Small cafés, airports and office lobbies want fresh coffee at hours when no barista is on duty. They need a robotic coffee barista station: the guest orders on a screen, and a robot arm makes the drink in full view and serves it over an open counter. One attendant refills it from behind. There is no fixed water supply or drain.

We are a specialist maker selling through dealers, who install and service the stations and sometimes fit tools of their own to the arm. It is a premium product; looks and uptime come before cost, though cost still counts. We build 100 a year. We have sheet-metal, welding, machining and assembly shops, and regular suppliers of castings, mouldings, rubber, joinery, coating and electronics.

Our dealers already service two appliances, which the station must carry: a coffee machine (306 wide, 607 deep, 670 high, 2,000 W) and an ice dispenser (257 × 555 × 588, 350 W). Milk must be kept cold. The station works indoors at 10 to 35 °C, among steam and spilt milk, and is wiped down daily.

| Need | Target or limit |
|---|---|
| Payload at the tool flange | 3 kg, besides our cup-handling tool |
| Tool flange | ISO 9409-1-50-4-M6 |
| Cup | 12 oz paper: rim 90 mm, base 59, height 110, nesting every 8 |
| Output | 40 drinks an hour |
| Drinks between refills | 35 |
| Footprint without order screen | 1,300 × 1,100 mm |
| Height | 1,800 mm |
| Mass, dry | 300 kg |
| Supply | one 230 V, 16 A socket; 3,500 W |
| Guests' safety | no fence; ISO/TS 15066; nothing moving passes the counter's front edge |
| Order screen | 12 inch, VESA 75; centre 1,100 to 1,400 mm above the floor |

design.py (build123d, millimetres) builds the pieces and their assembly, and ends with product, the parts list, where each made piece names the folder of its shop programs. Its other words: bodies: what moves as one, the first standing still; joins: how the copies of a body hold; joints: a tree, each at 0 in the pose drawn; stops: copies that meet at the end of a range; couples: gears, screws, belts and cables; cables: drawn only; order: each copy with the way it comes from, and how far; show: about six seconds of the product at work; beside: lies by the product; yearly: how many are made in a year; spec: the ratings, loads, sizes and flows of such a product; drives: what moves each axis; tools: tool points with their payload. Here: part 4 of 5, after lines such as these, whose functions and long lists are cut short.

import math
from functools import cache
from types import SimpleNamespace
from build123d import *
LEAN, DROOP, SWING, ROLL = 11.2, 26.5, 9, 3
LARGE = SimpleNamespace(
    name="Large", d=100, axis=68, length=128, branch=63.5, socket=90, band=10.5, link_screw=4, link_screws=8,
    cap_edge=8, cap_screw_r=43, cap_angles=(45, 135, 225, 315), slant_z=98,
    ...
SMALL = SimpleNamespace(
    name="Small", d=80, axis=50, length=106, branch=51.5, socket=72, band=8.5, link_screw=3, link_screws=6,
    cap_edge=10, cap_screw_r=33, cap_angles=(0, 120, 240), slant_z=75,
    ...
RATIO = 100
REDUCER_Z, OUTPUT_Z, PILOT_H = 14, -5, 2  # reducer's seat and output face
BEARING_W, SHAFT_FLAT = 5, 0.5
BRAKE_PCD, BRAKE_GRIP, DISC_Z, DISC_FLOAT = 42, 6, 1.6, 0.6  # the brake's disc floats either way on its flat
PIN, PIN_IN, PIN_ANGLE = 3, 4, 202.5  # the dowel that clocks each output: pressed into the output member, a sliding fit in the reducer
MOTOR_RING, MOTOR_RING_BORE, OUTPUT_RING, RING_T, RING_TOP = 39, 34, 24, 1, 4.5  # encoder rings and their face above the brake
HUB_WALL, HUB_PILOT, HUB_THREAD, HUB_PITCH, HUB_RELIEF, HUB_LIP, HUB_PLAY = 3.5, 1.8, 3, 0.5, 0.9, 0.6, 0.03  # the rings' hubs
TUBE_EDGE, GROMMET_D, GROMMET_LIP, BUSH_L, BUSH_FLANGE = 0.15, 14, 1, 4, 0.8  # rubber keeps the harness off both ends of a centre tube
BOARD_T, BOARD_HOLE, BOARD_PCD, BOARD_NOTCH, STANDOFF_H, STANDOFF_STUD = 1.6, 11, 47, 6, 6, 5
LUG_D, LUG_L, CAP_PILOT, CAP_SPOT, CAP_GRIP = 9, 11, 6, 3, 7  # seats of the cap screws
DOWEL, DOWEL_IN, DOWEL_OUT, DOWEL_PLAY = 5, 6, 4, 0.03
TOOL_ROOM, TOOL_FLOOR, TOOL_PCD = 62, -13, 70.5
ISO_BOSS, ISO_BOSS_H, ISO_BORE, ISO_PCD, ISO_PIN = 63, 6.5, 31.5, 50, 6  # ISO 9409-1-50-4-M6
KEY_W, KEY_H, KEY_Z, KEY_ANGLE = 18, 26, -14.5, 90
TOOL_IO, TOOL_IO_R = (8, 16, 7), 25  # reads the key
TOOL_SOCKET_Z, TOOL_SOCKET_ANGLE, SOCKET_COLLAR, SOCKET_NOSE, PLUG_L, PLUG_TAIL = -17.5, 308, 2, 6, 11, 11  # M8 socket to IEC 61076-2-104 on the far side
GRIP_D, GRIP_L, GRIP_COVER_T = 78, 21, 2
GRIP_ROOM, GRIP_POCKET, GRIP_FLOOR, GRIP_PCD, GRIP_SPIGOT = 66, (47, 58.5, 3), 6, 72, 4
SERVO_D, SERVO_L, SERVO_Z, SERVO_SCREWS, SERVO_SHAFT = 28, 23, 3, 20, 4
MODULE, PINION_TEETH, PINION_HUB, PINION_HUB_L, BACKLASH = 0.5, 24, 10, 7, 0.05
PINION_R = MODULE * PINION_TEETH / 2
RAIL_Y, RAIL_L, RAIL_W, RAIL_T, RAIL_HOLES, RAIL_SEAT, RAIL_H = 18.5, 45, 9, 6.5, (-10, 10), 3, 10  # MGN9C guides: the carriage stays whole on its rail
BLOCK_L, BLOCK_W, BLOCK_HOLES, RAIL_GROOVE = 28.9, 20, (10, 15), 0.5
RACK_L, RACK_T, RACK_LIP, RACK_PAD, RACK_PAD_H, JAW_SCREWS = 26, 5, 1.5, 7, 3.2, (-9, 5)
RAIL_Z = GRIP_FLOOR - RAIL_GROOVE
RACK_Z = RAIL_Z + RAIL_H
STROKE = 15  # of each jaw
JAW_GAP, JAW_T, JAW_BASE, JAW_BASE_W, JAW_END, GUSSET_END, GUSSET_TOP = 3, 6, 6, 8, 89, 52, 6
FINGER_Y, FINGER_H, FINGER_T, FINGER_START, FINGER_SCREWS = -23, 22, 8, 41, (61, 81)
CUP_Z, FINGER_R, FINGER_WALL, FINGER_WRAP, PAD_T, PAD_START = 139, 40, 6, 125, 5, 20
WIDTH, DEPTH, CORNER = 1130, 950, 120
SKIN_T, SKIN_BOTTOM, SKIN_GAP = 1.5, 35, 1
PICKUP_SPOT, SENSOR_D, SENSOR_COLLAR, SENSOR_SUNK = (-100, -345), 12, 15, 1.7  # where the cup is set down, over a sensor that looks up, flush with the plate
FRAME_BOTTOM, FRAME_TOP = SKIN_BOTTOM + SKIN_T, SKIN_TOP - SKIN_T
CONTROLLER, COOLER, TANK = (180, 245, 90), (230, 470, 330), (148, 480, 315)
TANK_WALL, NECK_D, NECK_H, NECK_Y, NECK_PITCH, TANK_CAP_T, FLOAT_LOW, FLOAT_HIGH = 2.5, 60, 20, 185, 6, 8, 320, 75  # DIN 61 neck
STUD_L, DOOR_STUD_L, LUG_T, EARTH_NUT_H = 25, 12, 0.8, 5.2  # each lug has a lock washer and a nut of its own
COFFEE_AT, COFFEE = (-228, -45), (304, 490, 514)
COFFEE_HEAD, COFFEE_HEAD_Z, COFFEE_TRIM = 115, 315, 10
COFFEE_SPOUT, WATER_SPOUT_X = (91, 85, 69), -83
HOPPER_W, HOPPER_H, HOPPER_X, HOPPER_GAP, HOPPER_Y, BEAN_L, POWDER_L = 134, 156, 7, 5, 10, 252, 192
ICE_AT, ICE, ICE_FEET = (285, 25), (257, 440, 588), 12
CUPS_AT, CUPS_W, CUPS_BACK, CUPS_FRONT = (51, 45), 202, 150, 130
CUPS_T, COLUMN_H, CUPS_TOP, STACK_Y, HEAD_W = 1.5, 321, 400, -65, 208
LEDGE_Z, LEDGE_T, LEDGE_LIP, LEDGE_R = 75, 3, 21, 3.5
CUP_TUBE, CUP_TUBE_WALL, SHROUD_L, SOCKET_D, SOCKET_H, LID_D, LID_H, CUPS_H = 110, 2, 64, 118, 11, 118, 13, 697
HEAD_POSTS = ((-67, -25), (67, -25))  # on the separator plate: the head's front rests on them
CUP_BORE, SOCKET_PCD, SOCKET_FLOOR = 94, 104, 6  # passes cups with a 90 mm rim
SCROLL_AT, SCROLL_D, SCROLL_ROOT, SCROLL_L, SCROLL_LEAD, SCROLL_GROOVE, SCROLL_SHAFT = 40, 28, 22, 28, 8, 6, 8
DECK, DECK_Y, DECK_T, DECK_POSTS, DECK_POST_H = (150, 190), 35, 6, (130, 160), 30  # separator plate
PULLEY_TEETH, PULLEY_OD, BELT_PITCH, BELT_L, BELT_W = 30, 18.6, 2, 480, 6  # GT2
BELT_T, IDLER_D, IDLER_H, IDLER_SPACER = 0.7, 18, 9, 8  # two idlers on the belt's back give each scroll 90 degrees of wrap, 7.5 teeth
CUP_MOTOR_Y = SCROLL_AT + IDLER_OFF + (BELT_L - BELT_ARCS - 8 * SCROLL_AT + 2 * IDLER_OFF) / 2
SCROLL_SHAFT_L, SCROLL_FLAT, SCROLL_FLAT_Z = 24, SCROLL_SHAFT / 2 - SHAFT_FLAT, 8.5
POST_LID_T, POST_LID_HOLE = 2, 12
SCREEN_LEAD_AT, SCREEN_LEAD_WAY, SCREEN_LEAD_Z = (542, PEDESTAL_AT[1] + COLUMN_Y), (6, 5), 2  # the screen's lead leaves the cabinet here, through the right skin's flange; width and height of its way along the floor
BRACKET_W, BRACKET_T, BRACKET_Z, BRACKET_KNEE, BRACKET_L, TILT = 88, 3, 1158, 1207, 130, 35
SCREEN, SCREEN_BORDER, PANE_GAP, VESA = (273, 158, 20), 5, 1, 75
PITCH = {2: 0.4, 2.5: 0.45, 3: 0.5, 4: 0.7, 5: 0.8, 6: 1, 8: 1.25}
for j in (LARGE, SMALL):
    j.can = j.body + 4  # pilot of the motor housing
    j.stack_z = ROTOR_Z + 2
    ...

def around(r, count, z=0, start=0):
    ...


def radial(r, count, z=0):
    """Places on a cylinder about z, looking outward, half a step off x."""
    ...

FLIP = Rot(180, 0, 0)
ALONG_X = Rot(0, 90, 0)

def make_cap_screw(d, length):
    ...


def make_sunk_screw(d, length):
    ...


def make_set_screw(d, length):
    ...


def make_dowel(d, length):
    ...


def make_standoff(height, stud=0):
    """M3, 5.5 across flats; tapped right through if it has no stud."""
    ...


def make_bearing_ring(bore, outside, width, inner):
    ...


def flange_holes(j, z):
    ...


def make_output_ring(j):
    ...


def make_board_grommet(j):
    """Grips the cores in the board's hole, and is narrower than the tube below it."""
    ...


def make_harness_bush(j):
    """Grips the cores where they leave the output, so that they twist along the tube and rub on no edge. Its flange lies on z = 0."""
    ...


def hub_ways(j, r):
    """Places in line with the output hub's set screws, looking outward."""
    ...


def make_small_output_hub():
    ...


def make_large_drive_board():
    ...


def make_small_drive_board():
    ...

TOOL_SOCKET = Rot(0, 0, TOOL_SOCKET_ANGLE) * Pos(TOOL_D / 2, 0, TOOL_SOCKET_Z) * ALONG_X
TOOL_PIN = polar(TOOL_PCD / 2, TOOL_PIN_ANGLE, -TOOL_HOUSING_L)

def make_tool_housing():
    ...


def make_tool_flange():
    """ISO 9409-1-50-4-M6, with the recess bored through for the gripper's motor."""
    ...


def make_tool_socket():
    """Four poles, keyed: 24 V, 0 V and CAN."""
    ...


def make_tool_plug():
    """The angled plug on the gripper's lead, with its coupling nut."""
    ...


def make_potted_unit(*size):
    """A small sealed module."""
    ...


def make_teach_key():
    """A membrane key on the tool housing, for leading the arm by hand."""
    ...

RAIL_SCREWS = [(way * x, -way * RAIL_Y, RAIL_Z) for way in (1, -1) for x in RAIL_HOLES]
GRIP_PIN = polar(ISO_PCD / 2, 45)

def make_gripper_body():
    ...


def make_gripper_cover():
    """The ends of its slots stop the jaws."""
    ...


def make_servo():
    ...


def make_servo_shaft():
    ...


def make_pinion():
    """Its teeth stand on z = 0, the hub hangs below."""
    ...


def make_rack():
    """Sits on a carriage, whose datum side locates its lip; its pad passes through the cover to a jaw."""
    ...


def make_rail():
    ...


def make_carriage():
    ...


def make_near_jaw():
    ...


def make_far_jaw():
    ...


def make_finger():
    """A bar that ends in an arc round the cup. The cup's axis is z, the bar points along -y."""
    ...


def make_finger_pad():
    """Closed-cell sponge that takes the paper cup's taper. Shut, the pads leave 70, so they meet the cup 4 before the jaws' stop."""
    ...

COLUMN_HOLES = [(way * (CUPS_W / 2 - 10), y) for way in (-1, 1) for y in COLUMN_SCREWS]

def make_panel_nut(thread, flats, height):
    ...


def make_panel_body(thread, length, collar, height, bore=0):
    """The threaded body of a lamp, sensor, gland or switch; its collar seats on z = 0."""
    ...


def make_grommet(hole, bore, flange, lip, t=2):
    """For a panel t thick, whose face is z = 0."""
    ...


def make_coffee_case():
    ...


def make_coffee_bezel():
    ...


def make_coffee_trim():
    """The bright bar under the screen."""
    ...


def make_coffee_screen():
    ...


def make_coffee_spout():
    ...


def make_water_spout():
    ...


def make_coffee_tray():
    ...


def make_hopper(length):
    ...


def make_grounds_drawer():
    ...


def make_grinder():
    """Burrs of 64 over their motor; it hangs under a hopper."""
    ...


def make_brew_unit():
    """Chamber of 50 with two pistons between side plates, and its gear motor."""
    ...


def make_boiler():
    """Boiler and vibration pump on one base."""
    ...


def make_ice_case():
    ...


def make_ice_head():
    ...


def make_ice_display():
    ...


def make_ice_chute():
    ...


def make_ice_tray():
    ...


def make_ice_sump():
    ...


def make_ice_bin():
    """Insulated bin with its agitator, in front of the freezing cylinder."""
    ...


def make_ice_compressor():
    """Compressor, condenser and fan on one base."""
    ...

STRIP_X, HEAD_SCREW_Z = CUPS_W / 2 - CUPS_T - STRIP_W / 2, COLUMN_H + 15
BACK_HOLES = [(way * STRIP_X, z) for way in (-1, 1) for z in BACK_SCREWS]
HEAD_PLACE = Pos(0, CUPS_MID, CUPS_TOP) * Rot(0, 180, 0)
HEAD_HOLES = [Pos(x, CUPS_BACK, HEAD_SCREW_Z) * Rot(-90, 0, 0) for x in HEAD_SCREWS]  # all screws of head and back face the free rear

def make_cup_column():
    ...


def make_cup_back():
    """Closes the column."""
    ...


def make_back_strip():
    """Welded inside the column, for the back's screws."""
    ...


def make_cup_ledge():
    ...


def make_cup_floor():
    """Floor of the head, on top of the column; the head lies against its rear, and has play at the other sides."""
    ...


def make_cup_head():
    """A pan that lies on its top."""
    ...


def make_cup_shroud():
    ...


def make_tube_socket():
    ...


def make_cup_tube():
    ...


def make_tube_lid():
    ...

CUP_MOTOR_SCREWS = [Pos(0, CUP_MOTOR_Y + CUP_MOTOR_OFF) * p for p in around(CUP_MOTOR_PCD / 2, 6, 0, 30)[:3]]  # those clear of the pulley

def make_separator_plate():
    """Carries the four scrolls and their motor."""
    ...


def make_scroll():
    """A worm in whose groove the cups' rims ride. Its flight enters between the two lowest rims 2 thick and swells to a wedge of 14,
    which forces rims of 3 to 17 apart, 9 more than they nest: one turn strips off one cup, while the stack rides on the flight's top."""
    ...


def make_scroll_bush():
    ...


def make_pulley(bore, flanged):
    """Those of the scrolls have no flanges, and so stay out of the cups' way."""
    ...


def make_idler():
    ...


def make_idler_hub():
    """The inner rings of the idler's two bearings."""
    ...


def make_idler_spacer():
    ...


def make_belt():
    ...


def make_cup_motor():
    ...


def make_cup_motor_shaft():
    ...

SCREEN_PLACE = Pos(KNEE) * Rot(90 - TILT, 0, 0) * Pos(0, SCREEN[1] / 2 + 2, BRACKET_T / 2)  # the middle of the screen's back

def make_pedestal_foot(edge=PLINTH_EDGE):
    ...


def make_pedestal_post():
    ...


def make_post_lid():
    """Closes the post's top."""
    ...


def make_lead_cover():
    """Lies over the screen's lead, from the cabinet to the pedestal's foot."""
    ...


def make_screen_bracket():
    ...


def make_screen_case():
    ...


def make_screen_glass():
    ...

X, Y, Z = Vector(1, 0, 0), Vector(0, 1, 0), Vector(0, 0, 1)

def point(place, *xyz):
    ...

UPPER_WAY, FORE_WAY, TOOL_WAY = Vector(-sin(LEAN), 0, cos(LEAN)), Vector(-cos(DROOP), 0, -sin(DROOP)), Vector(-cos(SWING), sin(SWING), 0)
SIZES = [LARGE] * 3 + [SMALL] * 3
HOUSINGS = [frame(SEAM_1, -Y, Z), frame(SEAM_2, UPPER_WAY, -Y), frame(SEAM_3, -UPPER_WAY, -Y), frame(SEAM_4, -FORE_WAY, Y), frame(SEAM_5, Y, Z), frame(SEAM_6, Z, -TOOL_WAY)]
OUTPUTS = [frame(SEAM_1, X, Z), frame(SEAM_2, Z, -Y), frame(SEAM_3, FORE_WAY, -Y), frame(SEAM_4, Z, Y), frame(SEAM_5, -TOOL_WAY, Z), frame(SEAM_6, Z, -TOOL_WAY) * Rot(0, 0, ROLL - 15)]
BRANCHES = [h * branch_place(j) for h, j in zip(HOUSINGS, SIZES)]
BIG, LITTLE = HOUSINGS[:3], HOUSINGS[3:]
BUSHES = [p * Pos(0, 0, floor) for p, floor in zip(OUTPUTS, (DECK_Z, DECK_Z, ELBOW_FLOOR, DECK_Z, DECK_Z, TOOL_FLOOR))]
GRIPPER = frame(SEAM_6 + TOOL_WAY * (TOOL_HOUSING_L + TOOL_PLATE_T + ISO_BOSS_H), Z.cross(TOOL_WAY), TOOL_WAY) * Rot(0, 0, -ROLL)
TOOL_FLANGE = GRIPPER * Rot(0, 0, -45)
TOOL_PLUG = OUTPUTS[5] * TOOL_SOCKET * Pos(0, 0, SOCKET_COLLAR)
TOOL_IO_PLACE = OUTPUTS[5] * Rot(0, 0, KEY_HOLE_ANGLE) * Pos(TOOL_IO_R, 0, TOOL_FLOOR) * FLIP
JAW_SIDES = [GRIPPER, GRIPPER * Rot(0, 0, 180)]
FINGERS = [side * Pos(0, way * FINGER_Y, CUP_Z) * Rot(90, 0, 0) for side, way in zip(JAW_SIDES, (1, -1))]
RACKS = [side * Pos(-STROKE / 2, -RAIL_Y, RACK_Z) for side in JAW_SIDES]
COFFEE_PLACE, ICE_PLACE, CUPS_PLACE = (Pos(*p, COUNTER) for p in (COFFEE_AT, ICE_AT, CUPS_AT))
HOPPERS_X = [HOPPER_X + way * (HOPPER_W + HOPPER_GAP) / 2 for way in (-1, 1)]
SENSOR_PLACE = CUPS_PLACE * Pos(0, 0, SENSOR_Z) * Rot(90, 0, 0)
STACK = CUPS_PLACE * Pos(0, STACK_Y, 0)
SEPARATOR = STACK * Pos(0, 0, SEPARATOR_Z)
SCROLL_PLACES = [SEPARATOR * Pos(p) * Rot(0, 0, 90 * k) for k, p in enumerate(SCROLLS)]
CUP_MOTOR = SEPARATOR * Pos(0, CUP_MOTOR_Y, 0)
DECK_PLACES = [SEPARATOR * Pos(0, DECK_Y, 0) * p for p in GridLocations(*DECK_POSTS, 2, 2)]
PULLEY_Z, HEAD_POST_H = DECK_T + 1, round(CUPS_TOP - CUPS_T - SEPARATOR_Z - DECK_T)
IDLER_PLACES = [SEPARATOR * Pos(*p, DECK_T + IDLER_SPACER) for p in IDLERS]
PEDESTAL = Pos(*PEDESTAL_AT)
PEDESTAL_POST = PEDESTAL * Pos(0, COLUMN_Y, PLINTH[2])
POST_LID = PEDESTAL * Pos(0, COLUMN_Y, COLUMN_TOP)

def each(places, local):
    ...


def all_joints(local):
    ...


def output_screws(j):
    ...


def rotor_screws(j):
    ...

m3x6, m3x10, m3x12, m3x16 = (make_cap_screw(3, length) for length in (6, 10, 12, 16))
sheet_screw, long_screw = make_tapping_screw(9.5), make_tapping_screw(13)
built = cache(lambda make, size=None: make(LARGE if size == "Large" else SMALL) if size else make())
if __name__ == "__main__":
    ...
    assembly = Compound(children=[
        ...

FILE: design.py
        *[p * built(make_small_output_hub) for p in LITTLE],  # Small output hub
        *[p * built(make_output_ring, "Small") for p in LITTLE],  # Small output encoder ring
        *[p * Pos(0, 0, SMALL.wall_z) * make_bearing_ring(SMALL.journal, SMALL.bearing, BEARING_W, True) for p in LITTLE],  # Small bearing inner
        *[p * Pos(0, 0, SMALL.in_z + 0.1) * make_bearing_ring(SMALL.tube, SMALL.tube_bearing, SMALL.tube_bearing_w, True) for p in LITTLE],  # Small tube bearing inner
        *[p * Pos(0, 0, SMALL.wall_z) * make_bearing_ring(SMALL.journal, SMALL.bearing, BEARING_W, False) for p in LITTLE],  # Small bearing outer
        *[p * Pos(0, 0, SMALL.in_z + 0.1) * make_bearing_ring(SMALL.tube, SMALL.tube_bearing, SMALL.tube_bearing_w, False) for p in LITTLE],  # Small tube bearing outer
        *[p * FLIP * m3x16 for p in each(LITTLE, flange_holes(SMALL, REDUCER_Z - SMALL.flange_t))],  # Small reducer screw
        *[p * make_cap_screw(SMALL.out_screw, 10) for p in each(OUTPUTS[3:], output_screws(SMALL))],  # Small output screw
        *[p * make_sunk_screw(SMALL.link_screw, 10) for p in each(BRANCHES[3:], radial(SMALL.link_r, SMALL.link_screws, -SMALL.link_at))],  # Small link screw
        *[p * Pos(0, 0, CAP_GRIP - CAP_SPOT) * m3x12 for p in each(LITTLE, [Pos(s) for s in SMALL.cap_seats])],  # Small cap screw
        *[p * make_cap_screw(3, LARGE.rotor_screw) for p in each(BIG, rotor_screws(LARGE))],  # Large rotor screw
        *[p * make_cap_screw(3, SMALL.rotor_screw) for p in each(LITTLE, rotor_screws(SMALL))],  # Small rotor screw
        *[p * Pos(j.pin - Z * PIN_IN) * make_dowel(PIN, 2 * PIN_IN) for p, j in zip(OUTPUTS, SIZES)],  # Output dowel
        *[p * m3x12 for p in all_joints(lambda j: around(BRAKE_PCD / 2, 3, j.brake_z + BRAKE_GRIP, 60))],  # Brake screw
        *[p * make_set_screw(2, 3) for p in all_joints(lambda j: hub_ways(j, j.tube / 2 + 3))],  # Hub screw
        *[p * built(make_harness_bush, "Large") for p in BUSHES[:3]],  # Large harness bush
        *[p * Pos(0, 0, LARGE.board_z + BOARD_T) * built(make_board_grommet, "Large") for p in BIG],  # Large board grommet
        *[p * built(make_harness_bush, "Small") for p in BUSHES[3:]],  # Small harness bush
        *[p * Pos(0, 0, SMALL.board_z + BOARD_T) * built(make_board_grommet, "Small") for p in LITTLE],  # Small board grommet
        *[p * make_standoff(STANDOFF_H, STANDOFF_STUD) for p in all_joints(lambda j: around(BOARD_PCD / 2, 3, j.brake_top))],  # Board standoff
        *[p * Pos(0, 0, LARGE.board_z) * built(make_large_drive_board) for p in BIG],  # Large drive board
        *[p * Pos(0, 0, SMALL.board_z) * built(make_small_drive_board) for p in LITTLE],  # Small drive board
        *[p * m3x6 for p in all_joints(lambda j: around(BOARD_PCD / 2, 3, j.board_z + BOARD_T))],  # Board screw

        OUTPUTS[5] * make_tool_housing(),  # Tool housing-1
        OUTPUTS[5] * Rot(0, 0, KEY_ANGLE) * make_teach_key(),  # Teach key-1
        TOOL_IO_PLACE * make_potted_unit(*TOOL_IO),  # Tool input module-1
        OUTPUTS[5] * TOOL_SOCKET * make_tool_socket(),  # Tool socket-1
        TOOL_PLUG * make_tool_plug(),  # Tool plug-1
        OUTPUTS[5] * Pos(TOOL_PIN - Z * PIN_IN) * make_dowel(PIN, 2 * PIN_IN),  # Tool dowel-1
        TOOL_FLANGE * make_tool_flange(),  # Tool flange-1
        *[TOOL_FLANGE * p * m3x10 for p in around(TOOL_PCD / 2, 6, -ISO_BOSS_H - 3.2)],  # Flange screw
        GRIPPER * Pos(GRIP_PIN) * Pos(0, 0, -DOWEL_IN) * make_dowel(ISO_PIN, DOWEL_IN + DOWEL_OUT),  # Flange dowel-1
        GRIPPER * make_gripper_body(),  # Gripper body-1
        *[GRIPPER * p * make_sunk_screw(6, 16) for p in around(ISO_PCD / 2, 2, GRIP_FLOOR)],  # Gripper screw
        GRIPPER * make_servo(),  # Gripper motor-1
        GRIPPER * make_servo_shaft(),  # Gripper motor shaft-1
        *[GRIPPER * p * make_cap_screw(2.5, 6) for p in around(SERVO_SCREWS / 2, 2, GRIP_FLOOR)],  # Gripper motor screw
        GRIPPER * Pos(0, 0, RACK_Z) * make_pinion(),  # Pinion-1
        GRIPPER * Pos(SERVO_SHAFT / 2 - SHAFT_FLAT + 3, 0, RACK_Z - PINION_HUB_L / 2) * ALONG_X * make_set_screw(3, 3),  # Pinion screw-1
        *[side * Pos(0, -RAIL_Y, RAIL_Z) * built(make_rail) for side in JAW_SIDES],  # Guide rail
        *[p * Pos(0, 0, -RAIL_H) * built(make_carriage) for p in RACKS],  # Guide carriage
        *[GRIPPER * Pos(p) * Pos(0, 0, RAIL_SEAT) * make_cap_screw(3, 8) for p in RAIL_SCREWS],  # Guide screw
        *[p * built(make_rack) for p in RACKS],  # Rack
        *[p * Pos(0, 0, RACK_T - 3) * make_cap_screw(3, 5) for p in each(RACKS, GridLocations(*BLOCK_HOLES, 2, 2))],  # Rack screw
        GRIPPER * Pos(0, 0, GRIP_L) * make_gripper_cover(),  # Gripper cover-1
        *[GRIPPER * p * make_cap_screw(2, 6) for p in around(GRIP_PCD / 2, 4, GRIP_L + GRIP_COVER_T)],  # Cover screw
        GRIPPER * make_near_jaw(),  # Near jaw-1
        GRIPPER * make_far_jaw(),  # Far jaw-1
        *[p * Pos(x, 0, RACK_T + RACK_PAD_H + JAW_BASE) * m3x12 for p in RACKS for x in JAW_SCREWS],  # Jaw screw
        *[p * built(make_finger) for p in FINGERS],  # Finger
        *[p * Rot(0, 0, PAD_START - 90) * built(make_finger_pad) for p in FINGERS],  # Finger pad
        *[p * Pos(JAW_GAP + JAW_T + FINGER_T - 4, z - CUP_Z) * ALONG_X * make_cap_screw(4, 10) for p in FINGERS for z in FINGER_SCREWS],  # Finger screw

        COFFEE_PLACE * make_coffee_case(),  # Coffee machine-1
        COFFEE_PLACE * make_coffee_bezel(),  # Coffee bezel-1
        COFFEE_PLACE * make_coffee_trim(),  # Coffee trim-1
        COFFEE_PLACE * make_coffee_screen(),  # Coffee screen-1
        COFFEE_PLACE * make_coffee_spout(),  # Coffee spout-1
        COFFEE_PLACE * Pos(WATER_SPOUT_X, 15 - COFFEE_SPOUT[1], COFFEE_HEAD_Z) * make_water_spout(),  # Water spout-1
        COFFEE_PLACE * make_coffee_tray(),  # Coffee drip tray-1
        COFFEE_PLACE * make_grounds_drawer(),  # Grounds drawer-1
        *[COFFEE_PLACE * Pos(x, HOPPER_Y, COFFEE[2]) * make_hopper(BEAN_L) for x in HOPPERS_X],  # Bean hopper
        *[COFFEE_PLACE * Pos(x, HOPPER_Y + BEAN_L + 2, COFFEE[2]) * make_hopper(POWDER_L) for x in HOPPERS_X],  # Powder hopper
        *[COFFEE_PLACE * Pos(x, HOPPER_Y + BEAN_L / 2, COFFEE[2] - 2) * built(make_grinder) for x in HOPPERS_X],  # Grinder
        COFFEE_PLACE * Pos(0, 2, 100) * make_brew_unit(),  # Brew unit-1
        COFFEE_PLACE * Pos(-40, 330, 4) * make_boiler(),  # Boiler-1
        ICE_PLACE * make_ice_case(),  # Ice dispenser-1
        ICE_PLACE * make_ice_head(),  # Ice head-1
        ICE_PLACE * make_ice_display(),  # Ice display-1
        ICE_PLACE * make_ice_chute(),  # Ice chute-1
        ICE_PLACE * make_ice_tray(),  # Ice drip tray-1
        ICE_PLACE * make_ice_sump(),  # Ice sump-1
        ICE_PLACE * Pos(0, 2, 345) * make_ice_bin(),  # Ice bin-1
        ICE_PLACE * Pos(0, 150, ICE_FEET + 2) * make_ice_compressor(),  # Ice compressor-1

        CUPS_PLACE * make_cup_column(),  # Cup column-1
        CUPS_PLACE * Pos(0, 0, LEDGE_Z) * make_cup_ledge(),  # Cup ledge-1
        CUPS_PLACE * Pos(0, 0, COLUMN_H) * make_cup_floor(),  # Cup floor-1
        STACK * Pos(0, 0, COLUMN_H) * make_cup_shroud(),  # Cup shroud-1
        *[CUPS_PLACE * Pos(way * STRIP_X, CUPS_BACK - CUPS_T) * built(make_back_strip) for way in (-1, 1)],  # Back strip
        CUPS_PLACE * Pos(0, CUPS_BACK) * make_cup_back(),  # Cup back-1

        CUPS_PLACE * HEAD_PLACE * make_cup_head(),  # Cup head-1
        *[CUPS_PLACE * Pos(x, y, CUPS_T) * long_screw for x, y in COLUMN_HOLES],  # Column screw
        *[CUPS_PLACE * Pos(x, CUPS_BACK, z) * Rot(-90, 0, 0) * sheet_screw for x, z in BACK_HOLES],  # Back screw
        *[CUPS_PLACE * p * sheet_screw for p in HEAD_HOLES],  # Head screw
        SENSOR_PLACE * make_panel_body(SENSOR_D, 40, SENSOR_COLLAR, 2),  # Cup sensor-1
        SENSOR_PLACE * Pos(0, 0, -CUPS_T) * make_panel_nut(SENSOR_D, 17, 4),  # Sensor nut-1
        STACK * Pos(0, 0, CUPS_TOP) * make_tube_socket(),  # Tube socket-1
        *[STACK * p * FLIP * m3x6 for p in around(SOCKET_PCD / 2, 4, CUPS_TOP - CUPS_T)],  # Socket screw
        STACK * Pos(0, 0, CUPS_TOP + SOCKET_FLOOR) * make_cup_tube(),  # Cup tube-1
        STACK * Pos(0, 0, CUPS_H) * make_tube_lid(),  # Tube lid-1
        SEPARATOR * make_separator_plate(),  # Separator plate-1
        *[p * Pos(0, 0, -DECK_POST_H) * make_standoff(DECK_POST_H) for p in DECK_PLACES],  # Separator post
        *[p * q * m3x12 for q in (Pos(0, 0, DECK_T), Pos(0, 0, -DECK_POST_H - CUPS_T) * FLIP) for p in DECK_PLACES],  # Post screw
        *[p * Pos(0, 0, DECK_T) * built(make_scroll_bush) for p in SCROLL_PLACES],  # Scroll bush
        *[p * Pos(0, 0, -0.8) * built(make_scroll) for p in SCROLL_PLACES],  # Scroll
        *[p * Pos(0, 0, PULLEY_Z) * make_pulley(SCROLL_SHAFT, False) for p in SCROLL_PLACES],  # Scroll pulley
        *[p * Pos(SCROLL_FLAT + 5, 0, PULLEY_Z + 3.5) * ALONG_X * make_set_screw(4, 5) for p in SCROLL_PLACES],  # Pulley screw
        CUP_MOTOR * Pos(2.5 + 5, 0, PULLEY_Z + 3.5) * ALONG_X * make_set_screw(4, 5),  # Pulley screw-5
        CUP_MOTOR * Pos(0, 0, PULLEY_Z) * make_pulley(6, True),  # Motor pulley-1
        *[p * Pos(0, 0, -IDLER_SPACER) * built(make_idler_spacer) for p in IDLER_PLACES],  # Idler spacer
        *[p * built(make_idler_hub) for p in IDLER_PLACES],  # Idler hub
        *[p * built(make_idler) for p in IDLER_PLACES],  # Idler
        *[p * Pos(0, 0, IDLER_H) * make_cap_screw(5, 25) for p in IDLER_PLACES],  # Idler screw
        *[SEPARATOR * Pos(*p, DECK_T) * make_standoff(HEAD_POST_H, DECK_T) for p in HEAD_POSTS],  # Head post
        SEPARATOR * Pos(0, 0, PULLEY_Z + 8.5) * make_belt(),  # Belt-1
        CUP_MOTOR * make_cup_motor(),  # Cup motor-1
        CUP_MOTOR * make_cup_motor_shaft(),  # Cup motor shaft-1
        *[SEPARATOR * p * Pos(0, 0, DECK_T) * m3x10 for p in CUP_MOTOR_SCREWS],  # Cup motor screw

        PEDESTAL * make_pedestal_foot(),  # Pedestal foot-1
        PEDESTAL_POST * make_pedestal_post(),  # Pedestal post-1
        Pos(*SCREEN_LEAD_AT, FRAME_BOTTOM) * make_grommet(POST_LID_HOLE, 8, 16, 2, SKIN_T),  # Lead grommet-1
        Pos(WIDTH / 2 + 2, SCREEN_LEAD_AT[1], 0) * make_lead_cover(),  # Lead cover-1
        POST_LID * make_post_lid(),  # Post lid-1
        POST_LID * Pos(0, 0, POST_LID_T) * make_grommet(POST_LID_HOLE, 8, 16, 2),  # Post grommet-1
        PEDESTAL * make_screen_bracket(),  # Screen bracket-1
        PEDESTAL * SCREEN_PLACE * make_screen_case(),  # Order screen-1
        PEDESTAL * SCREEN_PLACE * make_screen_glass(),  # Order screen glass-1
        *[PEDESTAL * SCREEN_PLACE * p * Pos(0, 0, -BRACKET_T) * FLIP * make_cap_screw(4, 10) for p in GridLocations(VESA, VESA, 2, 2)],  # Screen screw
    ])


# ---------------------------------------------------------------- product


def copies(name, count, after=0):
    return [f"{name}-{k + 1}" for k in range(after, after + count)]


def own(k, name, count=1):
    """Joint k's copies of a piece that comes in two sizes."""
    return copies(f"{SIZES[k].name} {name}", count, k % 3 * count)


def common(k, name, count=1):
    """Joint k's copies of a piece that all joints share."""
    return copies(name, count, k * count)


def made(name, material, finish, **more):
    return {name: {"folder": name.lower().replace(" ", "_"), "material": material, "finish": finish, **more}}


def bought(name, sold_as, material, finish, grams, threads=(), **more):
    return {name: {"bought": sold_as, "material": material, "finish": finish, "grams": grams, **({"threads": list(threads)} if threads else {}), **more}}


def standard(size, *names):
    return {name: {"bought": size} for name in names}


def taps(d, places, depth):
    """Threads that run down from places."""
    return [{"male": False, "d": d, "pitch": PITCH[d], "from": point(p), "to": point(p, 0, 0, -depth)} for p in places]


def thread(d, pitch, length, male=False):
    return [{"male": male, "d": d, "pitch": pitch, "from": [0, 0, 0], "to": [0, 0, -length]}]


WHITE, BLUE, DARK, BLACK, STEEL = "#f1f2f4 paint", "#4a5f9e paint", "#34352f paint", "#1b1c1e paint", "mild steel S235"
AL, CAST, SHEET = "aluminium 6061-T6", "aluminium A356", "steel DC01"
# All joints have the high-torque reducer of their size. Each brake holds its joint's load, and slips below the reducer's peak: without power, two hands push the arm aside.
LARGE.rated, LARGE.peak, LARGE.motor_torque, LARGE.brake_torque, LARGE.bearing_no, LARGE.tube_bearing_no = 64, 105, 1.25, 0.8, 6803, "6701"
SMALL.rated, SMALL.peak, SMALL.motor_torque, SMALL.brake_torque, SMALL.bearing_no, SMALL.tube_bearing_no = 10, 28, 0.25, 0.2, 6801, "MR128"
LARGE.motor_amps, SMALL.motor_amps, MOTOR_RPM = 7.8, 2, 3000  # the motors are wound to reach this speed on 48 V
LARGE.gearing, SMALL.gearing = "high-torque hollow unit 20, 100 to 1, 64 N m mean, 107 peak", "high-torque hollow unit 14, 100 to 1, 10 N m, 36 peak"
LARGE.grams = dict(case=938, output=276, input=120, stack=180, coils=103, rotor=113, brake=185, disc=14, race=1.1, bush=0.2, grommet=0.4)
SMALL.grams = dict(case=483, output=142, input=74, stack=40, coils=43, rotor=33, brake=107, disc=10, race=0.4, bush=0.1, grommet=0.5)


def joint_pieces(j):
    n, g = j.name, j.grams
    reducer = f"strain wave reducer, {j.gearing}, bore {j.bore}, with crossed roller bearing"
    motor = f"frameless torque motor {j.stator} x {j.stack}, bore {j.rotor_bore}, 48 V, {j.motor_torque} N m at {j.motor_amps} A, {MOTOR_RPM} rpm"
    brake = f"spring-applied brake {j.brake_torque} N m, 48 V, hollow shaft {j.journal}, {j.brake} x {j.brake_t}"
    bearing = f"ball bearing {j.tube_bearing_no}, {j.tube} x {j.tube_bearing} x {j.tube_bearing_w}"
    hub_thread = {"d": j.thread, "pitch": HUB_PITCH, "from": [0, 0, j.shaft_end], "to": [0, 0, j.thread_z + HUB_RELIEF]}
    return {
        **made(f"{n} housing", CAST, WHITE), **made(f"{n} cap", "PC-ABS", "#f4f5f6 plastic"), **made(f"{n} cap gasket", "foam", "grey rubber"),
        **made(f"{n} band", "ABS", "#f4f5f6 plastic", flexible=True), **made(f"{n} motor housing", AL, "aluminium"),
        **made(f"{n} rotor shaft", "steel C45", "blackened steel", threads=[{"male": True, **hub_thread}]),
        **made(f"{n} motor hub", AL, "aluminium", threads=[{"male": False, **hub_thread}]), **made(f"{n} output hub", AL, "aluminium"),
        **made(f"{n} centre tube", "stainless steel 304", "stainless steel"), **made(f"{n} output flange", AL, "aluminium"),
        **made(f"{n} seal", "foam", "#f1f2f4 rubber"), f"{n} red seal": {"folder": f"{n.lower()}_seal", "material": "foam", "finish": "#c8205a rubber"},
        **made(f"{n} slip ring", "PET", "#f1f2f4 plastic"), **made(f"{n} drive board", "FR4", "green"),
        **bought(f"{n} harness bush", f"flanged rubber bush {j.tube_bore} x {j.harness} x {BUSH_L}", "rubber", "black rubber", g["bush"]),
        **bought(f"{n} board grommet", f"rubber grommet for an {BOARD_HOLE} mm hole, {BOARD_HOLE} x {j.harness}, {BOARD_T} mm panel", "rubber", "black rubber", g["grommet"], flexible=True),
        **bought(f"{n} reducer", reducer, "alloy steel", "grey steel", g["case"]),
        **bought(f"{n} reducer output", reducer, "bearing steel", "bright steel", g["output"], taps(j.out_screw, [p * FLIP for p in around(j.out_pcd / 2, 8, OUTPUT_Z)], 1.5 * j.out_screw)),
        **bought(f"{n} wave generator", reducer, "alloy steel", "bright steel", g["input"], taps(3, around(j.in_pcd / 2, 6, j.in_z), 4.5)),
        **bought(f"{n} stator", motor, "laminated silicon steel", "steel", g["stack"]),
        **bought(f"{n} windings", motor, "copper, potted", "copper", g["coils"]),
        **bought(f"{n} rotor", motor, "steel ring with neodymium magnets", "nickel", g["rotor"]),
        **bought(f"{n} brake", brake, STEEL, "zinc steel", g["brake"], taps(3, around(BOARD_PCD / 2, 3, j.brake_top), STANDOFF_STUD + 0.5)),
        **bought(f"{n} brake disc", brake, "steel hub, disc with linings", "black linings", g["disc"]),
        **bought(f"{n} motor encoder ring", f"magnetic encoder ring {MOTOR_RING} x {MOTOR_RING_BORE} x {RING_T}, bonded neodymium, 20 poles on its face", STEEL, "black magnetic track on steel", 2),
        **bought(f"{n} output encoder ring", f"magnetic encoder ring {OUTPUT_RING} x {j.ring_bore} x {RING_T}, absolute, N45SH, magnetised across its diameter", "neodymium", "nickel", 2.5),
        **standard(f"BEARING {j.bearing_no}", f"{n} bearing inner", f"{n} bearing outer"),
        **bought(f"{n} tube bearing inner", bearing, "bearing steel", "bright steel", g["race"]), **bought(f"{n} tube bearing outer", bearing, "bearing steel", "bright steel", 2 * g["race"]),
        **standard("ISO4762 M3x16", f"{n} reducer screw"), **standard("ISO4762 M3x12", f"{n} cap screw"), **standard(f"ISO4762 M{j.out_screw}x10", f"{n} output screw"),
        **standard(f"ISO10642 M{j.link_screw}x10", f"{n} link screw"), **standard(f"ISO4762 M3x{j.rotor_screw}", f"{n} rotor screw")}


COFFEE_MACHINE = "bean-to-cup coffee machine 230 V 2000 W, with thermostat, thermal fuse and serial port"
ICE_MACHINE = "countertop ice maker and dispenser 230 V 350 W, with serial port"
STOP, ISOLATOR = "mushroom emergency stop for a 22.3 hole, latching, two NC contacts 240 V 3 A, IP65", "main isolator switch 22 mm, 2 pole, 230 V 25 A, IP65"
LOCK, HINGE, CASTOR = "cam lock 19 x 16, cam 35", "stainless enclosure hinge 50 x 40 x 2, staggered holes", "levelling castor 44, plate 73 x 73, 250 kg"
SERVO = "servo gear motor 28 mm, 24 V 5 W, 0.3 N m, 80 rpm, with encoder and driver"
GUIDE = f"profile rail and carriage miniature 9, standard, {RAIL_L} long, 1.86 kN"
CUP_GEAR_MOTOR = "brushless gear motor 37 mm, 24 V, 35 rpm, 0.7 N m, with encoder and driver"
LAMP, SENSOR, GLAND = "pilot lamp 8 mm, LED 24 V", "photoelectric sensor M12, 24 V, diffuse with background suppression, range 50 mm", "cable gland M20 with strain relief"
RESET_SWITCH, IDLER = "lit push button for a 22.3 hole, one NO contact, 24 V, IP65", "smooth idler 18 for a 6 mm belt, on ball bearings, bore 5"
CANISTER, FILTER_UNIT, MILK_COOLER = "water canister 20 l, DIN 61 neck", "water filter cartridge with bayonet head and bracket", "milk cooler 10 l, 230 V 100 W, with thermostat"
WATER_CAP = "canister cap DIN 61 with float switch 24 V, stem 320, dip tube and valved quick coupling for 8 mm tube"
WASTE_CAP = "canister cap DIN 61 with float switch 24 V, stem 75, and two valved quick couplings, bore 12, for 14 mm hose"
PICKUP_EYE, M8_PLUG = "photoelectric sensor M12, 24 V, diffuse, range 0 to 200, glass face, IP69K", "angled plug M8, 4 poles, 30 V 4 A, IP67"
PLUG_THREAD = [{"male": False, "d": 8, "pitch": 1, "from": [0, 0, 0], "to": [0, 0, SOCKET_NOSE]}]
NECK_THREAD = [{"male": True, "d": NECK_D, "pitch": NECK_PITCH, "from": [0, NECK_Y, TANK[2] + NECK_H], "to": [0, NECK_Y, TANK[2] + 2]}]
CAP_THREADS = thread(NECK_D, NECK_PITCH, 12) + [{"male": True, "d": 8, "pitch": 1, "from": [0, 0, TANK_CAP_T + SOCKET_COLLAR + SOCKET_NOSE], "to": [0, 0, TANK_CAP_T + SOCKET_COLLAR]}]
ORDER_SCREEN = "touch panel computer 12 inch, 12 V 15 W, wireless, VESA 75"
PIECES = {
    **{k: v for name in ("Post", "Long rail", "Side rail", "Cross rail", "Beam", "Castor plate", "Arm plate") for k, v in made(name, STEEL, BLACK).items()},
    **made("Joint strip", SHEET, BLACK), **made("Hinge post", SHEET, BLACK),
    **made("Divider", SHEET, BLACK), **made("Shelf", SHEET, BLACK), **made("Tray", "stainless steel 304", "stainless steel"), **made("Runner", "stainless steel 304", "stainless steel"),
    **{k: v for name in ("Front skin", "Right skin", "Left skin", "Rear panel", "Door", "Cup column", "Cup ledge", "Cup floor", "Cup back", "Back strip", "Cup head") for k, v in made(name, SHEET, DARK).items()},
    **made("Backer", "plywood", BLACK), **made("Countertop", "phenolic laminate", "#34362f plastic"), **made("Pickup plate", "stainless steel 304", "stainless steel"),
    **made("Counter sleeve", "PVC", "grey plastic"), **bought("Divider grommet", "rubber grommet for a 40 mm hole, 40 x 32, 2 mm panel", "rubber", "black rubber", 7, flexible=True),
    **bought("Light strip", "LED strip in a PVC sleeve, 6 x 7, self-adhesive, blue, 24 V 12 W", "PVC", "#1560ff plastic", 70),
    **bought("Castor top", CASTOR, "steel", "black steel", 180), **bought("Castor", CASTOR, "steel", "black steel", 340), **bought("Castor wheel", CASTOR, "pa6", "black plastic", 45),
    **bought("Frame leaf", HINGE, "stainless steel 304", "stainless steel", 29), **bought("Door leaf", HINGE, "stainless steel 304", "stainless steel", 21),
    **bought("Lock barrel", LOCK, "zinc die-cast", "chrome", 18, thread(19, 1, 16, True)), **bought("Lock nut", LOCK, "zinc steel", "zinc steel", 3, thread(19, 1, 3)),
    **bought("Lock plug", LOCK, "zinc die-cast", "chrome", 14), **bought("Lock cam", LOCK, "zinc steel", "zinc steel", 11),
    **bought("Fan", "axial fan 120 x 120 x 25, 24 V 3 W, 135 m3/h", "PBT", "black plastic", 130),
    **bought("Pilot lamp", LAMP, "brass", "white plastic", 6, thread(8, 0.75, 18, True)), **bought("Lamp nut", LAMP, "brass", "nickel", 1, thread(8, 0.75, 2.5)),
    **bought("Stop button", STOP, "pa6", "yellow plastic", 14, thread(22, 1.5, 16, True)), **bought("Stop head", STOP, "pa6", "red plastic", 14),
    **bought("Stop nut", STOP, "pa6", "grey plastic", 4, thread(22, 1.5, 6)), **bought("Stop contacts", STOP, "pa6", "grey plastic", 28),
    **bought("Stop dish", "recessed mounting dish 90 x 40 for a 22 mm button", "ABS", "yellow plastic", 48),
    **bought("Reset switch", RESET_SWITCH, "pa6", "blue plastic", 14, thread(22, 1.5, 16, True)), **bought("Reset nut", RESET_SWITCH, "pa6", "grey plastic", 4, thread(22, 1.5, 6)),
    **bought("Reset contacts", RESET_SWITCH, "pa6", "grey plastic", 22),
    **bought("Isolator", ISOLATOR, "pa6", "yellow plastic", 20, thread(22, 1.5, 16, True)), **bought("Isolator knob", ISOLATOR, "pa6", "red plastic", 12),
    **bought("Isolator nut", ISOLATOR, "pa6", "grey plastic", 4, thread(22, 1.5, 6)), **bought("Isolator contacts", ISOLATOR, "pa6", "grey plastic", 60),
    **bought("Cable gland", GLAND, "pa6", "black plastic", 10, thread(20, 1.5, 9, True)), **bought("Gland nut", GLAND, "pa6", "black plastic", 2, thread(20, 1.5, 5)),
    **bought("Mains plug", "mains plug CEE 7/7, 230 V 16 A, earthed", "pvc", "black plastic", 55),
    **bought("DIN rail", "top-hat rail EN 60715, 35 x 7.5, 500 long", "steel", "zinc steel", 170),
    **bought("Residual-current breaker", "residual-current breaker 2 pole, 230 V 25 A, 30 mA, with rail clip", "pa6", "light grey plastic", 200),
    **bought("Circuit breaker", "circuit breaker 2 pole, 230 V 10 A, with rail clip", "pa6", "light grey plastic", 220),
    **bought("IO module", "I/O module 24 V, 8 inputs, 8 outputs of 2 A in two groups, with rail clip", "pa6", "green plastic", 180),
    **bought("Safety relay", "safety relay 24 V, two channels, monitored reset, instant and delayed contacts, with rail clip", "pa6", "yellow plastic", 320),
    **bought("Contactor", "contactor 2 pole, 48 V 32 A DC, mirror contact, coil 24 V, with rail clip", "pa6", "grey plastic", 280),
    **bought("Supply 24 V", "power supply 230 V to 24 V 5 A, 120 W, with rail clip", "aluminium", "aluminium", 600),
    **bought("Supply 48 V", "power supply 230 V to 48 V 20 A, 960 W, with rail clip", "aluminium", "aluminium", 2470),
    **bought("Supply 12 V", "power supply 230 V to 12 V 2 A, 24 W, double insulated, with rail clip", "pa6", "light grey plastic", 120),
    **bought("Earth block", "earth terminal block, six ways of 4 mm2, with rail clip", "pa6", "green plastic", 40),
    **bought("Computer", "fanless computer 24 V 25 W, with rail clip", "aluminium", "black paint", 950),
    **bought("Router", "wireless router and switch 24 V 6 W, with rail clip", "aluminium", "grey paint", 350),
    **bought("Arm controller", "collaborative robot controller 48 V 20 A, with fuse, braking resistor, stop input, CAN port with 120 ohm terminator and monitored limits of force, speed and space", "aluminium", "dark grey paint", 2100),
    **bought("Arm fuse", "fuse terminal with a 5 x 20 fuse, 2 A, 250 V, with rail clip", "pa6", "grey plastic", 20),
    **bought("Pickup sensor", PICKUP_EYE, "stainless steel 316", "stainless steel", 22, thread(SENSOR_D, 1, 40, True)),
    **bought("Pickup sensor nut", PICKUP_EYE, "stainless steel 316", "stainless steel", 4, thread(SENSOR_D, 1, 4)),
    **bought("Milk cooler", MILK_COOLER, "steel", "black paint", 9300), **bought("Cooler door", MILK_COOLER, "steel", "black paint", 900),
    **bought("Water tank", CANISTER, "HDPE", "white plastic", 1100, NECK_THREAD), **bought("Waste tank", CANISTER, "HDPE", "grey plastic", 1100, NECK_THREAD),
    **bought("Water level switch", WATER_CAP, "PP", "white plastic", 70, CAP_THREADS), **bought("Water coupling", WATER_CAP, "PP", "white plastic", 11),
    **bought("Waste level switch", WASTE_CAP, "PP", "grey plastic", 55, CAP_THREADS), **bought("Drain coupling", WASTE_CAP, "PP", "grey plastic", 9),
    **bought("Float plug", M8_PLUG, "TPU", "black plastic", 3, PLUG_THREAD),
    **bought("Leak sensor", "water leak sensor 24 V, two wires, self-adhesive", "ABS", "black plastic", 20),
    **bought("Feed pump", "diaphragm pump 24 V 30 W, 3 bar, with pressure switch", "pa6", "black plastic", 750),
    **bought("Filter head", FILTER_UNIT, "PP", "black plastic", 250), **bought("Water filter", FILTER_UNIT, "PP", "white plastic", 1050),
    **standard("TAPPING 4.2x9.5", "Dish screw", "Skin screw", "Hinge screw", "DIN screw", "Wall screw", "Back screw", "Head screw"),
    **standard("TAPPING 4.2x13", "Column screw", "Counter screw"), **standard("ISO4762 M4x35", "Fan screw"), **standard("ISO10511 M4", "Fan nut"),
    **standard("ISO4762 M6x10", "Castor screw"), **standard("ISO4032 M6", "Earth nut"),
    **{k: v for name, length, grams in (("Earth stud", STUD_L, 5), ("Door stud", DOOR_STUD_L, 2.5))
       for k, v in bought(name, f"weld stud ISO 13918 PT M6 x {length}", STEEL, "bright steel", grams, [{"male": True, "d": 6, "pitch": 1, "from": [0, 0, length], "to": [0, 0, LUG_T]}]).items()},
    **bought("Earth lock washer", "serrated lock washer M6, DIN 6798 A", "spring steel", "zinc steel", 0.4),
    **bought("Earth lug", "crimp ring terminal M6, 1.5-2.5 mm2", "copper", "tin", 1.1),

    **joint_pieces(LARGE), **joint_pieces(SMALL),
    **made("Arm riser", AL, "aluminium"), **made("Foot", AL, BLUE), **made("Upper arm", AL, WHITE), **made("Forearm", CAST, WHITE), **made("Elbow cover", AL, WHITE),
    **made("Tool housing", AL, BLUE), **made("Tool flange", AL, BLUE),
    **bought("Wrist fuse", "in-line holder with a mini blade fuse 7.5 A, 58 V", "pa6", "black plastic", 4),
    **bought("Tool input module", "potted input module 24 V, one input, CAN with 120 ohm terminator", "epoxy", "black plastic", 2),
    **bought("Tool socket", "panel socket M8, 4 poles, 30 V 4 A, IP67", "brass", "nickel", 5,
             thread(8, 0.75, 8, True) + [{"male": True, "d": 8, "pitch": 1, "from": [0, 0, SOCKET_COLLAR + SOCKET_NOSE], "to": [0, 0, SOCKET_COLLAR]}]),
    **bought("Tool plug", M8_PLUG, "TPU", "black plastic", 3, PLUG_THREAD),
    **bought("Teach key", "membrane key 18 x 26, self-adhesive", "PET", "white plastic", 1),
    **bought("Board standoff", "hexagon standoff M3 x 6, male-female", "brass", "brass", 1.2, thread(3, 0.5, STANDOFF_STUD, True) + taps(3, [Pos(0, 0, STANDOFF_H)], STANDOFF_H - 1)),
    **standard("ISO4762 M8x30", "Riser screw"), **standard("ISO4762 M6x25", "Foot screw"), **standard("ISO2338 5x10", "Foot dowel"), **standard("ISO2338 6x10", "Flange dowel"),
    **standard("ISO4026 M2x3", "Hub screw"),
    **standard("ISO2338 3x8", "Output dowel", "Tool dowel"), **standard("ISO4762 M3x12", "Brake screw", "Post screw", "Jaw screw"), **standard("ISO4762 M3x10", "Elbow screw", "Flange screw"),
    **standard("ISO4762 M3x6", "Board screw", "Socket screw"), **standard("ISO4762 M4x10", "Screen screw"), "Finger screw": {"bought": "ISO4762 M4x10", "finish": "stainless steel"},

    **made("Gripper body", AL, BLUE), **made("Gripper cover", "aluminium 5052-H32", BLUE), **made("Pinion", "steel C45", "blackened steel"), **made("Rack", "brass C360", "brass"),
    **made("Near jaw", AL, "aluminium"), **made("Far jaw", AL, "aluminium"), **made("Finger", AL, "aluminium"), **made("Finger pad", "foam", "light grey rubber"),
    **bought("Gripper motor", SERVO, "steel", "black steel", 62, taps(2.5, around(SERVO_SCREWS / 2, 2, SERVO_Z), 4)), **bought("Gripper motor shaft", SERVO, "steel", "steel", 2),
    **bought("Guide rail", GUIDE, "bearing steel", "ground steel", 17),
    **bought("Guide carriage", GUIDE, "bearing steel", "ground steel", 18, taps(3, [p * Pos(0, 0, RAIL_H) for p in GridLocations(*BLOCK_HOLES, 2, 2)], 3.5)),
    **standard("ISO10642 M6x16", "Gripper screw"), **standard("ISO4762 M2.5x6", "Gripper motor screw"), **standard("ISO4026 M3x3", "Pinion screw"),
    **standard("ISO4762 M2x6", "Cover screw"), **standard("ISO4762 M3x8", "Guide screw"), **standard("ISO4762 M3x5", "Rack screw"),

    **bought("Coffee machine", COFFEE_MACHINE, "steel", "#24241f paint", 13000), **bought("Coffee bezel", COFFEE_MACHINE, "aluminium", "#f0f0f0 paint", 500),
    **bought("Coffee trim", COFFEE_MACHINE, "aluminium", "chrome", 40),
    **bought("Coffee screen", COFFEE_MACHINE, "glass", "#08080a plastic", 300), **bought("Coffee spout", COFFEE_MACHINE, "ABS", "#f3f1dc plastic", 500),
    **bought("Water spout", COFFEE_MACHINE, "stainless steel", "chrome", 60), **bought("Coffee drip tray", COFFEE_MACHINE, "ABS", "#4a4a3e plastic", 600),
    **bought("Grounds drawer", COFFEE_MACHINE, "ABS", "#403f30 plastic", 400), **bought("Bean hopper", COFFEE_MACHINE, "SAN", "#141c26 plastic", 550),
    **bought("Powder hopper", COFFEE_MACHINE, "SAN", "#141c26 plastic", 450), **bought("Grinder", COFFEE_MACHINE, "steel", "zinc steel", 2700),
    **bought("Brew unit", COFFEE_MACHINE, "pa6", "#c9a577 plastic", 2700), **bought("Boiler", COFFEE_MACHINE, "stainless steel", "stainless steel", 4200),
    **bought("Ice dispenser", ICE_MACHINE, "stainless steel", "#c4c8c4 paint", 8500), **bought("Ice head", ICE_MACHINE, "ABS", "#2c4368 plastic", 1800),
    **bought("Ice display", ICE_MACHINE, "PC", "white plastic", 20), **bought("Ice chute", ICE_MACHINE, "ABS", "#c4c6bc plastic", 450),
    **bought("Ice drip tray", ICE_MACHINE, "ABS", "#9aa0a0 plastic", 500), **bought("Ice sump", ICE_MACHINE, "ABS", "#2a2618 plastic", 450),
    **bought("Ice bin", ICE_MACHINE, "foam-insulated PP, stainless steel", "light grey plastic", 6000), **bought("Ice compressor", ICE_MACHINE, "steel", "black paint", 10000),

    **made("Cup shroud", STEEL, DARK), **made("Tube socket", AL, "aluminium"), **made("Cup tube", "aluminium 6063-T6", "#23262a paint"), **made("Tube lid", AL, "#23262a paint"),
    **made("Separator plate", AL, "aluminium"), **made("Scroll", "acetal (POM)", "white plastic"),
    **bought("Cup sensor", SENSOR, "brass", "white plastic", 22, thread(12, 1, 40, True)), **bought("Sensor nut", SENSOR, "brass", "nickel", 4, thread(12, 1, 4)),
    **bought("Separator post", "hexagon standoff M3 x 30, tapped through", "brass", "brass", 5, taps(3, [Pos(0, 0, DECK_POST_H)], DECK_POST_H)),
    **bought("Scroll bush", "flanged sintered bush 8 x 10 x 7.5", "sintered bronze", "bronze", 2),
    **bought("Scroll pulley", "timing pulley GT2, 30 teeth, 6 mm belt, bore 8, without flanges", "aluminium 6061", "aluminium", 8, taps(4, [Pos(8, 0, 3.5) * ALONG_X], 4)),
    **bought("Motor pulley", "timing pulley GT2, 30 teeth, 6 mm belt, bore 6", "aluminium 6061", "aluminium", 9, taps(4, [Pos(8, 0, 3.5) * ALONG_X], 5)),
    **bought("Belt", f"timing belt GT2, 6 wide, endless, {BELT_L} long", "rubber", "black rubber", 3, flexible=True),
    **bought("Idler", IDLER, "aluminium 6061", "aluminium", 5), **bought("Idler hub", IDLER, "bearing steel", "bright steel", 2),
    **bought("Idler spacer", "spacer 10 x 5.2 x 8", "aluminium 6061", "aluminium", 1.2), **standard("ISO4762 M5x25", "Idler screw"),
    **bought("Head post", f"hexagon standoff M3 x {HEAD_POST_H}, male-female", "brass", "brass", 8, thread(3, 0.5, DECK_T, True)),
    **bought("Cup motor", CUP_GEAR_MOTOR, "steel", "zinc steel", 170, taps(3, [Pos(0, -CUP_MOTOR_Y) * p for p in CUP_MOTOR_SCREWS], 4.5)),
    **bought("Cup motor shaft", CUP_GEAR_MOTOR, "steel", "steel", 7),
    **standard("ISO4026 M4x5", "Pulley screw"), **standard("ISO4762 M3x10", "Cup motor screw"),

    **made("Pedestal foot", STEEL, "#1f2e48 paint"), **made("Pedestal post", STEEL, "#2b2d2e paint"), **made("Screen bracket", STEEL, "#12161f paint"),
    **made("Post lid", STEEL, "#2b2d2e paint"), **bought("Post grommet", "rubber grommet for a 12 mm hole, 12 x 8, 2 mm panel", "rubber", "black rubber", 1, flexible=True),
    **bought("Lead grommet", "rubber grommet for a 12 mm hole, 12 x 8, 1.5 mm panel", "rubber", "black rubber", 1, flexible=True),
    **bought("Lead cover", "floor cord cover 50 x 9, self-adhesive, cut to 153", "PVC", "black plastic", 65),
    **bought("Order screen", ORDER_SCREEN, "aluminium", "#101114 paint", 950, taps(4, [p * FLIP for p in GridLocations(VESA, VESA, 2, 2)], 7.5)),
    **bought("Order screen glass", ORDER_SCREEN, "glass", "#6e3a22 plastic", 200)}

# What each joint's housing and output belong to.
AXES = ["base", "shoulder", "elbow", "wrist pitch", "wrist yaw", "tool roll"]
LINKS = ["cabinet", "turret", "upper arm", "forearm", "wrist 1", "wrist 2", "tool"]
HOUSED = ["turret", "upper arm", "upper arm", "forearm", "wrist 1", "wrist 2"]
DRIVEN = ["cabinet", "turret", "forearm", "wrist 1", "wrist 2", "tool"]
MEMBERS = ["Foot-1", "Large output flange-1", "Forearm-1", "Small output flange-1", "Small output flange-2", "Tool housing-1"]
SEALS = ["Large red seal-1", "Large seal-1", "Large seal-2", "Small seal-1", "Small seal-2", "Small red seal-1"]
AXIS_WAYS = [Z, -Y, -Y, -Y, Z, TOOL_WAY]
POSE = [0, LEAN, 90 + DROOP - LEAN, 90 - DROOP, -SWING, ROLL]  # from the middle of each range
HALF_RANGES = [175, 175, 150, 175, 175, 175]  # the arm's own; the controller's limits of work space keep it off counter and appliances
JAW_PER_DEGREE = math.radians(PINION_R)
GRIP_TURN = round(STROKE / JAW_PER_DEGREE)

BODIES = {link: [] for link in LINKS}
JOINS = []
for k, j in enumerate(SIZES):
    one = lambda name: own(k, name)[0]
    BODIES[HOUSED[k]] += [*map(one, ("housing", "cap", "cap gasket", "band", "motor housing", "reducer", "stator", "windings", "brake", "bearing outer", "drive board", "board grommet")),
                          *own(k, "reducer screw", j.screws), *own(k, "cap screw", len(j.cap_angles)), *own(k, "link screw", j.link_screws),
                          *common(k, "Brake screw", 3), *common(k, "Board standoff", 3), *common(k, "Board screw", 3)]
    BODIES[DRIVEN[k]] += [MEMBERS[k], SEALS[k], *map(one, ("slip ring", "reducer output", "centre tube", "harness bush", "output hub", "output encoder ring", "tube bearing inner")),
                          *own(k, "output screw", 8), *common(k, "Output dowel"), *common(k, "Hub screw", 2)]
    BODIES[f"{AXES[k]} rotor"] = [*map(one, ("wave generator", "rotor shaft", "rotor", "bearing inner", "brake disc", "motor hub", "motor encoder ring", "tube bearing outer")), *own(k, "rotor screw", 6)]
    JOINS += [[one("stator"), one("motor housing"), "glue"], [one("rotor"), one("rotor shaft"), "glue"], [one("bearing outer"), one("motor housing"), "glue"],
              [one("harness bush"), MEMBERS[k], "glue"], [f"Output dowel-{k + 1}", MEMBERS[k], "press"],
              [one("bearing inner"), one("rotor shaft"), "glue"], [one("motor encoder ring"), one("motor hub"), "glue"], [one("tube bearing outer"), one("rotor shaft"), "glue"],
              [one("centre tube"), MEMBERS[k], "glue"], [one("output encoder ring"), one("output hub"), "glue"], [one("cap gasket"), one("cap"), "glue"], [SEALS[k], MEMBERS[k], "glue"],
              [one("slip ring"), SEALS[k], "glue"]]
BODIES["upper arm"] += ["Upper arm-1"]
BODIES["forearm"] += ["Elbow cover-1", *copies("Elbow screw", 4), "Wrist fuse-1"]
BODIES["tool"] += ["Teach key-1", "Tool input module-1", "Tool socket-1", "Tool plug-1", "Tool dowel-1", "Tool flange-1", *copies("Flange screw", 6), "Flange dowel-1", "Gripper body-1", *copies("Gripper screw", 2), "Gripper motor-1",
                   *copies("Gripper motor screw", 2), *copies("Guide rail", 2), *copies("Guide screw", 4), "Gripper cover-1", *copies("Cover screw", 4)]
BODIES["pinion"] = ["Gripper motor shaft-1", "Pinion-1", "Pinion screw-1"]
for k, side in enumerate(("near", "far")):
    BODIES[f"{side} jaw"] = [f"{side.title()} jaw-1", *(c for name, n in (("Guide carriage", 1), ("Rack", 1), ("Rack screw", 4), ("Jaw screw", 2), ("Finger", 1), ("Finger pad", 1), ("Finger screw", 2)) for c in common(k, name, n))]
for k, side in enumerate(("right", "left")):
    BODIES[f"{side} door"] = [c for name, n in (("Door", 1), ("Door leaf", 2), ("Hinge screw", 4), ("Lock barrel", 1), ("Lock nut", 1), ("Fan", 1), ("Fan screw", 4), ("Fan nut", 4)) for c in common(k, name, n)]
    BODIES[f"{side} door"] += [f"Door stud-{k + 1}", *(f"Earth {name}-{k + 7}" for name in ("lug", "lock washer", "nut"))]
    BODIES[f"{side} lock"] = common(k, "Lock plug") + common(k, "Lock cam")
BODIES["cooler door"] = ["Cooler door-1"]
BODIES["cup motor"] = ["Cup motor shaft-1", "Motor pulley-1", "Pulley screw-5"]
for k in range(4):
    BODIES[f"scroll {k + 1}"] = [f"Scroll-{k + 1}", f"Scroll pulley-{k + 1}", f"Pulley screw-{k + 1}"]
    BODIES[f"castor {k + 1}"] = common(k, "Castor") + common(k, "Castor wheel")
for k in range(2):
    BODIES[f"idler {k + 1}"] = common(k, "Idler")

# The screws and motor hubs of the arm, and the screws of gripper and separator, are locked (medium threadlocker; a nylon patch under the plastic caps), and silicone closes the gap round the riser: neither is a join here
FRAME_WELDS = [  # MIG fillets
    *[(f"Long rail-{r + 1}", f"Post-{r % 2 * 2 + p + 1}") for r in range(4) for p in (0, 1)],
    *[(f"Side rail-{r + 1}", f"Post-{r % 2 + p + 1}") for r in range(4) for p in (0, 2)],
    *[(c, f"Long rail-{r}") for c in (*copies("Cross rail", 2), "Cross rail-5") for r in (1, 2)], *[(c, f"Long rail-{r}") for c in ("Cross rail-4", *copies("Beam", 3)) for r in (3, 4)],
    *[(f"Castor plate-{k + 1}", rail) for k, (long, side) in enumerate(((2, 2), (2, 1), (1, 1), (1, 2))) for rail in (f"Long rail-{long}", f"Side rail-{side}")],
    ("Cross rail-3", "Post-1"), ("Cross rail-3", "Post-3"), ("Shelf-1", "Cross rail-3"), ("Shelf-1", "Divider-1"),
    ("Divider-1", "Cross rail-2"), ("Divider-1", "Cross rail-4"), ("Arm plate-1", "Beam-2"), ("Arm plate-1", "Beam-3"),
    *[(f"Joint strip-{k}", f"Side rail-{r}") for k, rails in ((1, (2, 4)), (2, (1, 3))) for r in rails], *[(c, f"Long rail-{r}") for c in copies("Hinge post", 2) for r in (2, 4)]]
DIN_COPIES = [["Contactor-2", "Contactor-1", "Safety relay-1", "IO module-1", *copies("Circuit breaker", 3)[::-1], "Residual-current breaker-1"], ["Supply 12 V-1", "Router-1", "Computer-1", "Earth block-1", "Supply 48 V-1", "Supply 24 V-1", "Arm fuse-1"]]
JOINS += [[a, b, "weld"] for a, b in FRAME_WELDS]
JOINS += [[a, b, "weld"] for a, b in (("Earth stud-1", "Rear panel-1"), ("Earth stud-2", "Divider-1"), ("Door stud-1", "Door-1"), ("Door stud-2", "Door-2"))]  # capacitor discharge
JOINS += [[skin, f"Joint strip-{k + 1}", "glue"] for k, side in enumerate(("Right", "Left")) for skin in ("Front skin-1", f"{side} skin-1")]  # a bead of polyurethane, which also seals the seam
JOINS += [[a, b, "weld"] for a, b in (("Cup ledge-1", "Cup column-1"), ("Cup floor-1", "Cup column-1"), ("Cup shroud-1", "Cup floor-1"),  # TIG
                                      *((c, "Cup column-1") for c in copies("Back strip", 2)), *((c, "Tray-1") for c in copies("Runner", 4)),
                                      ("Pedestal post-1", "Pedestal foot-1"), ("Post lid-1", "Pedestal post-1"), ("Screen bracket-1", "Pedestal post-1"))]
JOINS += [[a, b, "glue"] for a, b in (("Countertop-1", "Backer-1"), ("Pickup plate-1", "Countertop-1"), ("Light strip-1", "Backer-1"), ("Teach key-1", "Tool housing-1"),
                                      ("Finger pad-1", "Finger-1"), ("Finger pad-2", "Finger-2"), ("Cup tube-1", "Tube socket-1"), ("Order screen glass-1", "Order screen-1"),
                                      ("Wrist fuse-1", "Forearm-1"), ("Tool input module-1", "Tool housing-1"), ("Leak sensor-1", "Tray-1"), *((c, "Countertop-1") for c in copies("Counter sleeve", 4)))]
JOINS += [[f"Tray-{k}", bed, "glue"] for k, beds in ((1, (2, 3)), (2, (1, 4))) for bed in ("Cross rail-2", *(f"Castor plate-{n}" for n in beds))]  # bedded in polyurethane
JOINS += [[a, b, "press"] for a, b in (("Foot dowel-1", "Arm riser-1"), ("Foot dowel-2", "Arm riser-1"), ("Flange dowel-1", "Tool flange-1"), ("Tool dowel-1", "Tool housing-1"),
                                       *((c, "Separator plate-1") for c in copies("Scroll bush", 4)))]
JOINS += [[a, b, "rests"] for a, b in (("Coffee machine-1", "Countertop-1"), ("Ice dispenser-1", "Countertop-1"), ("Tube lid-1", "Cup tube-1"), ("Arm controller-1", "Tray-2"),
                                       ("Milk cooler-1", "Shelf-1"),
                                       *((tank, runner) for k, tank in enumerate(("Water tank-1", "Waste tank-1")) for runner in common(k, "Runner", 2)))]
JOINS += [[unit, f"DIN rail-{k + 1}", "clamp"] for k, row in enumerate(DIN_COPIES) for unit in row]

JOINTS, COUPLES, DRIVES = [], [], []
for k, (j, name) in enumerate(zip(SIZES, AXES)):
    place = {"type": "hinge", "at": point(HOUSINGS[k]), "axis": AXIS_WAYS[k]}
    JOINTS += [{"name": name, "on": LINKS[k], "moves": LINKS[k + 1], **place, "range": [round(way * HALF_RANGES[k] - POSE[k], 1) for way in (-1, 1)]},
               {"name": f"{name} rotor", "on": HOUSED[k], "moves": f"{name} rotor", **place}]
    COUPLES += [{"follows": f"{name} rotor", "drive": name, "ratio": RATIO if HOUSED[k] == LINKS[k + 1] else -RATIO, "between": own(k, "wave generator") + own(k, "reducer output"), "unit": True}]
    DRIVES += [{"joint": name, "by": own(k, "stator") + own(k, "rotor"), "rated": j.rated, "peak": j.peak, "speed": 180, "brake": True}]
JOINTS += [{"name": "grip", "type": "hinge", "on": "tool", "moves": "pinion", "at": point(GRIPPER), "axis": TOOL_WAY, "range": [0, GRIP_TURN]},
           {"name": "cup drop", "type": "hinge", "on": "cabinet", "moves": "cup motor", "at": point(CUP_MOTOR), "axis": Z}]
DRIVES += [{"joint": "grip", "by": ["Gripper motor-1", "Gripper motor shaft-1"], "rated": 0.3, "peak": 0.45, "speed": 480},
           {"joint": "cup drop", "by": ["Cup motor-1", "Cup motor shaft-1"], "rated": 0.7, "peak": 1.4, "speed": 210}]
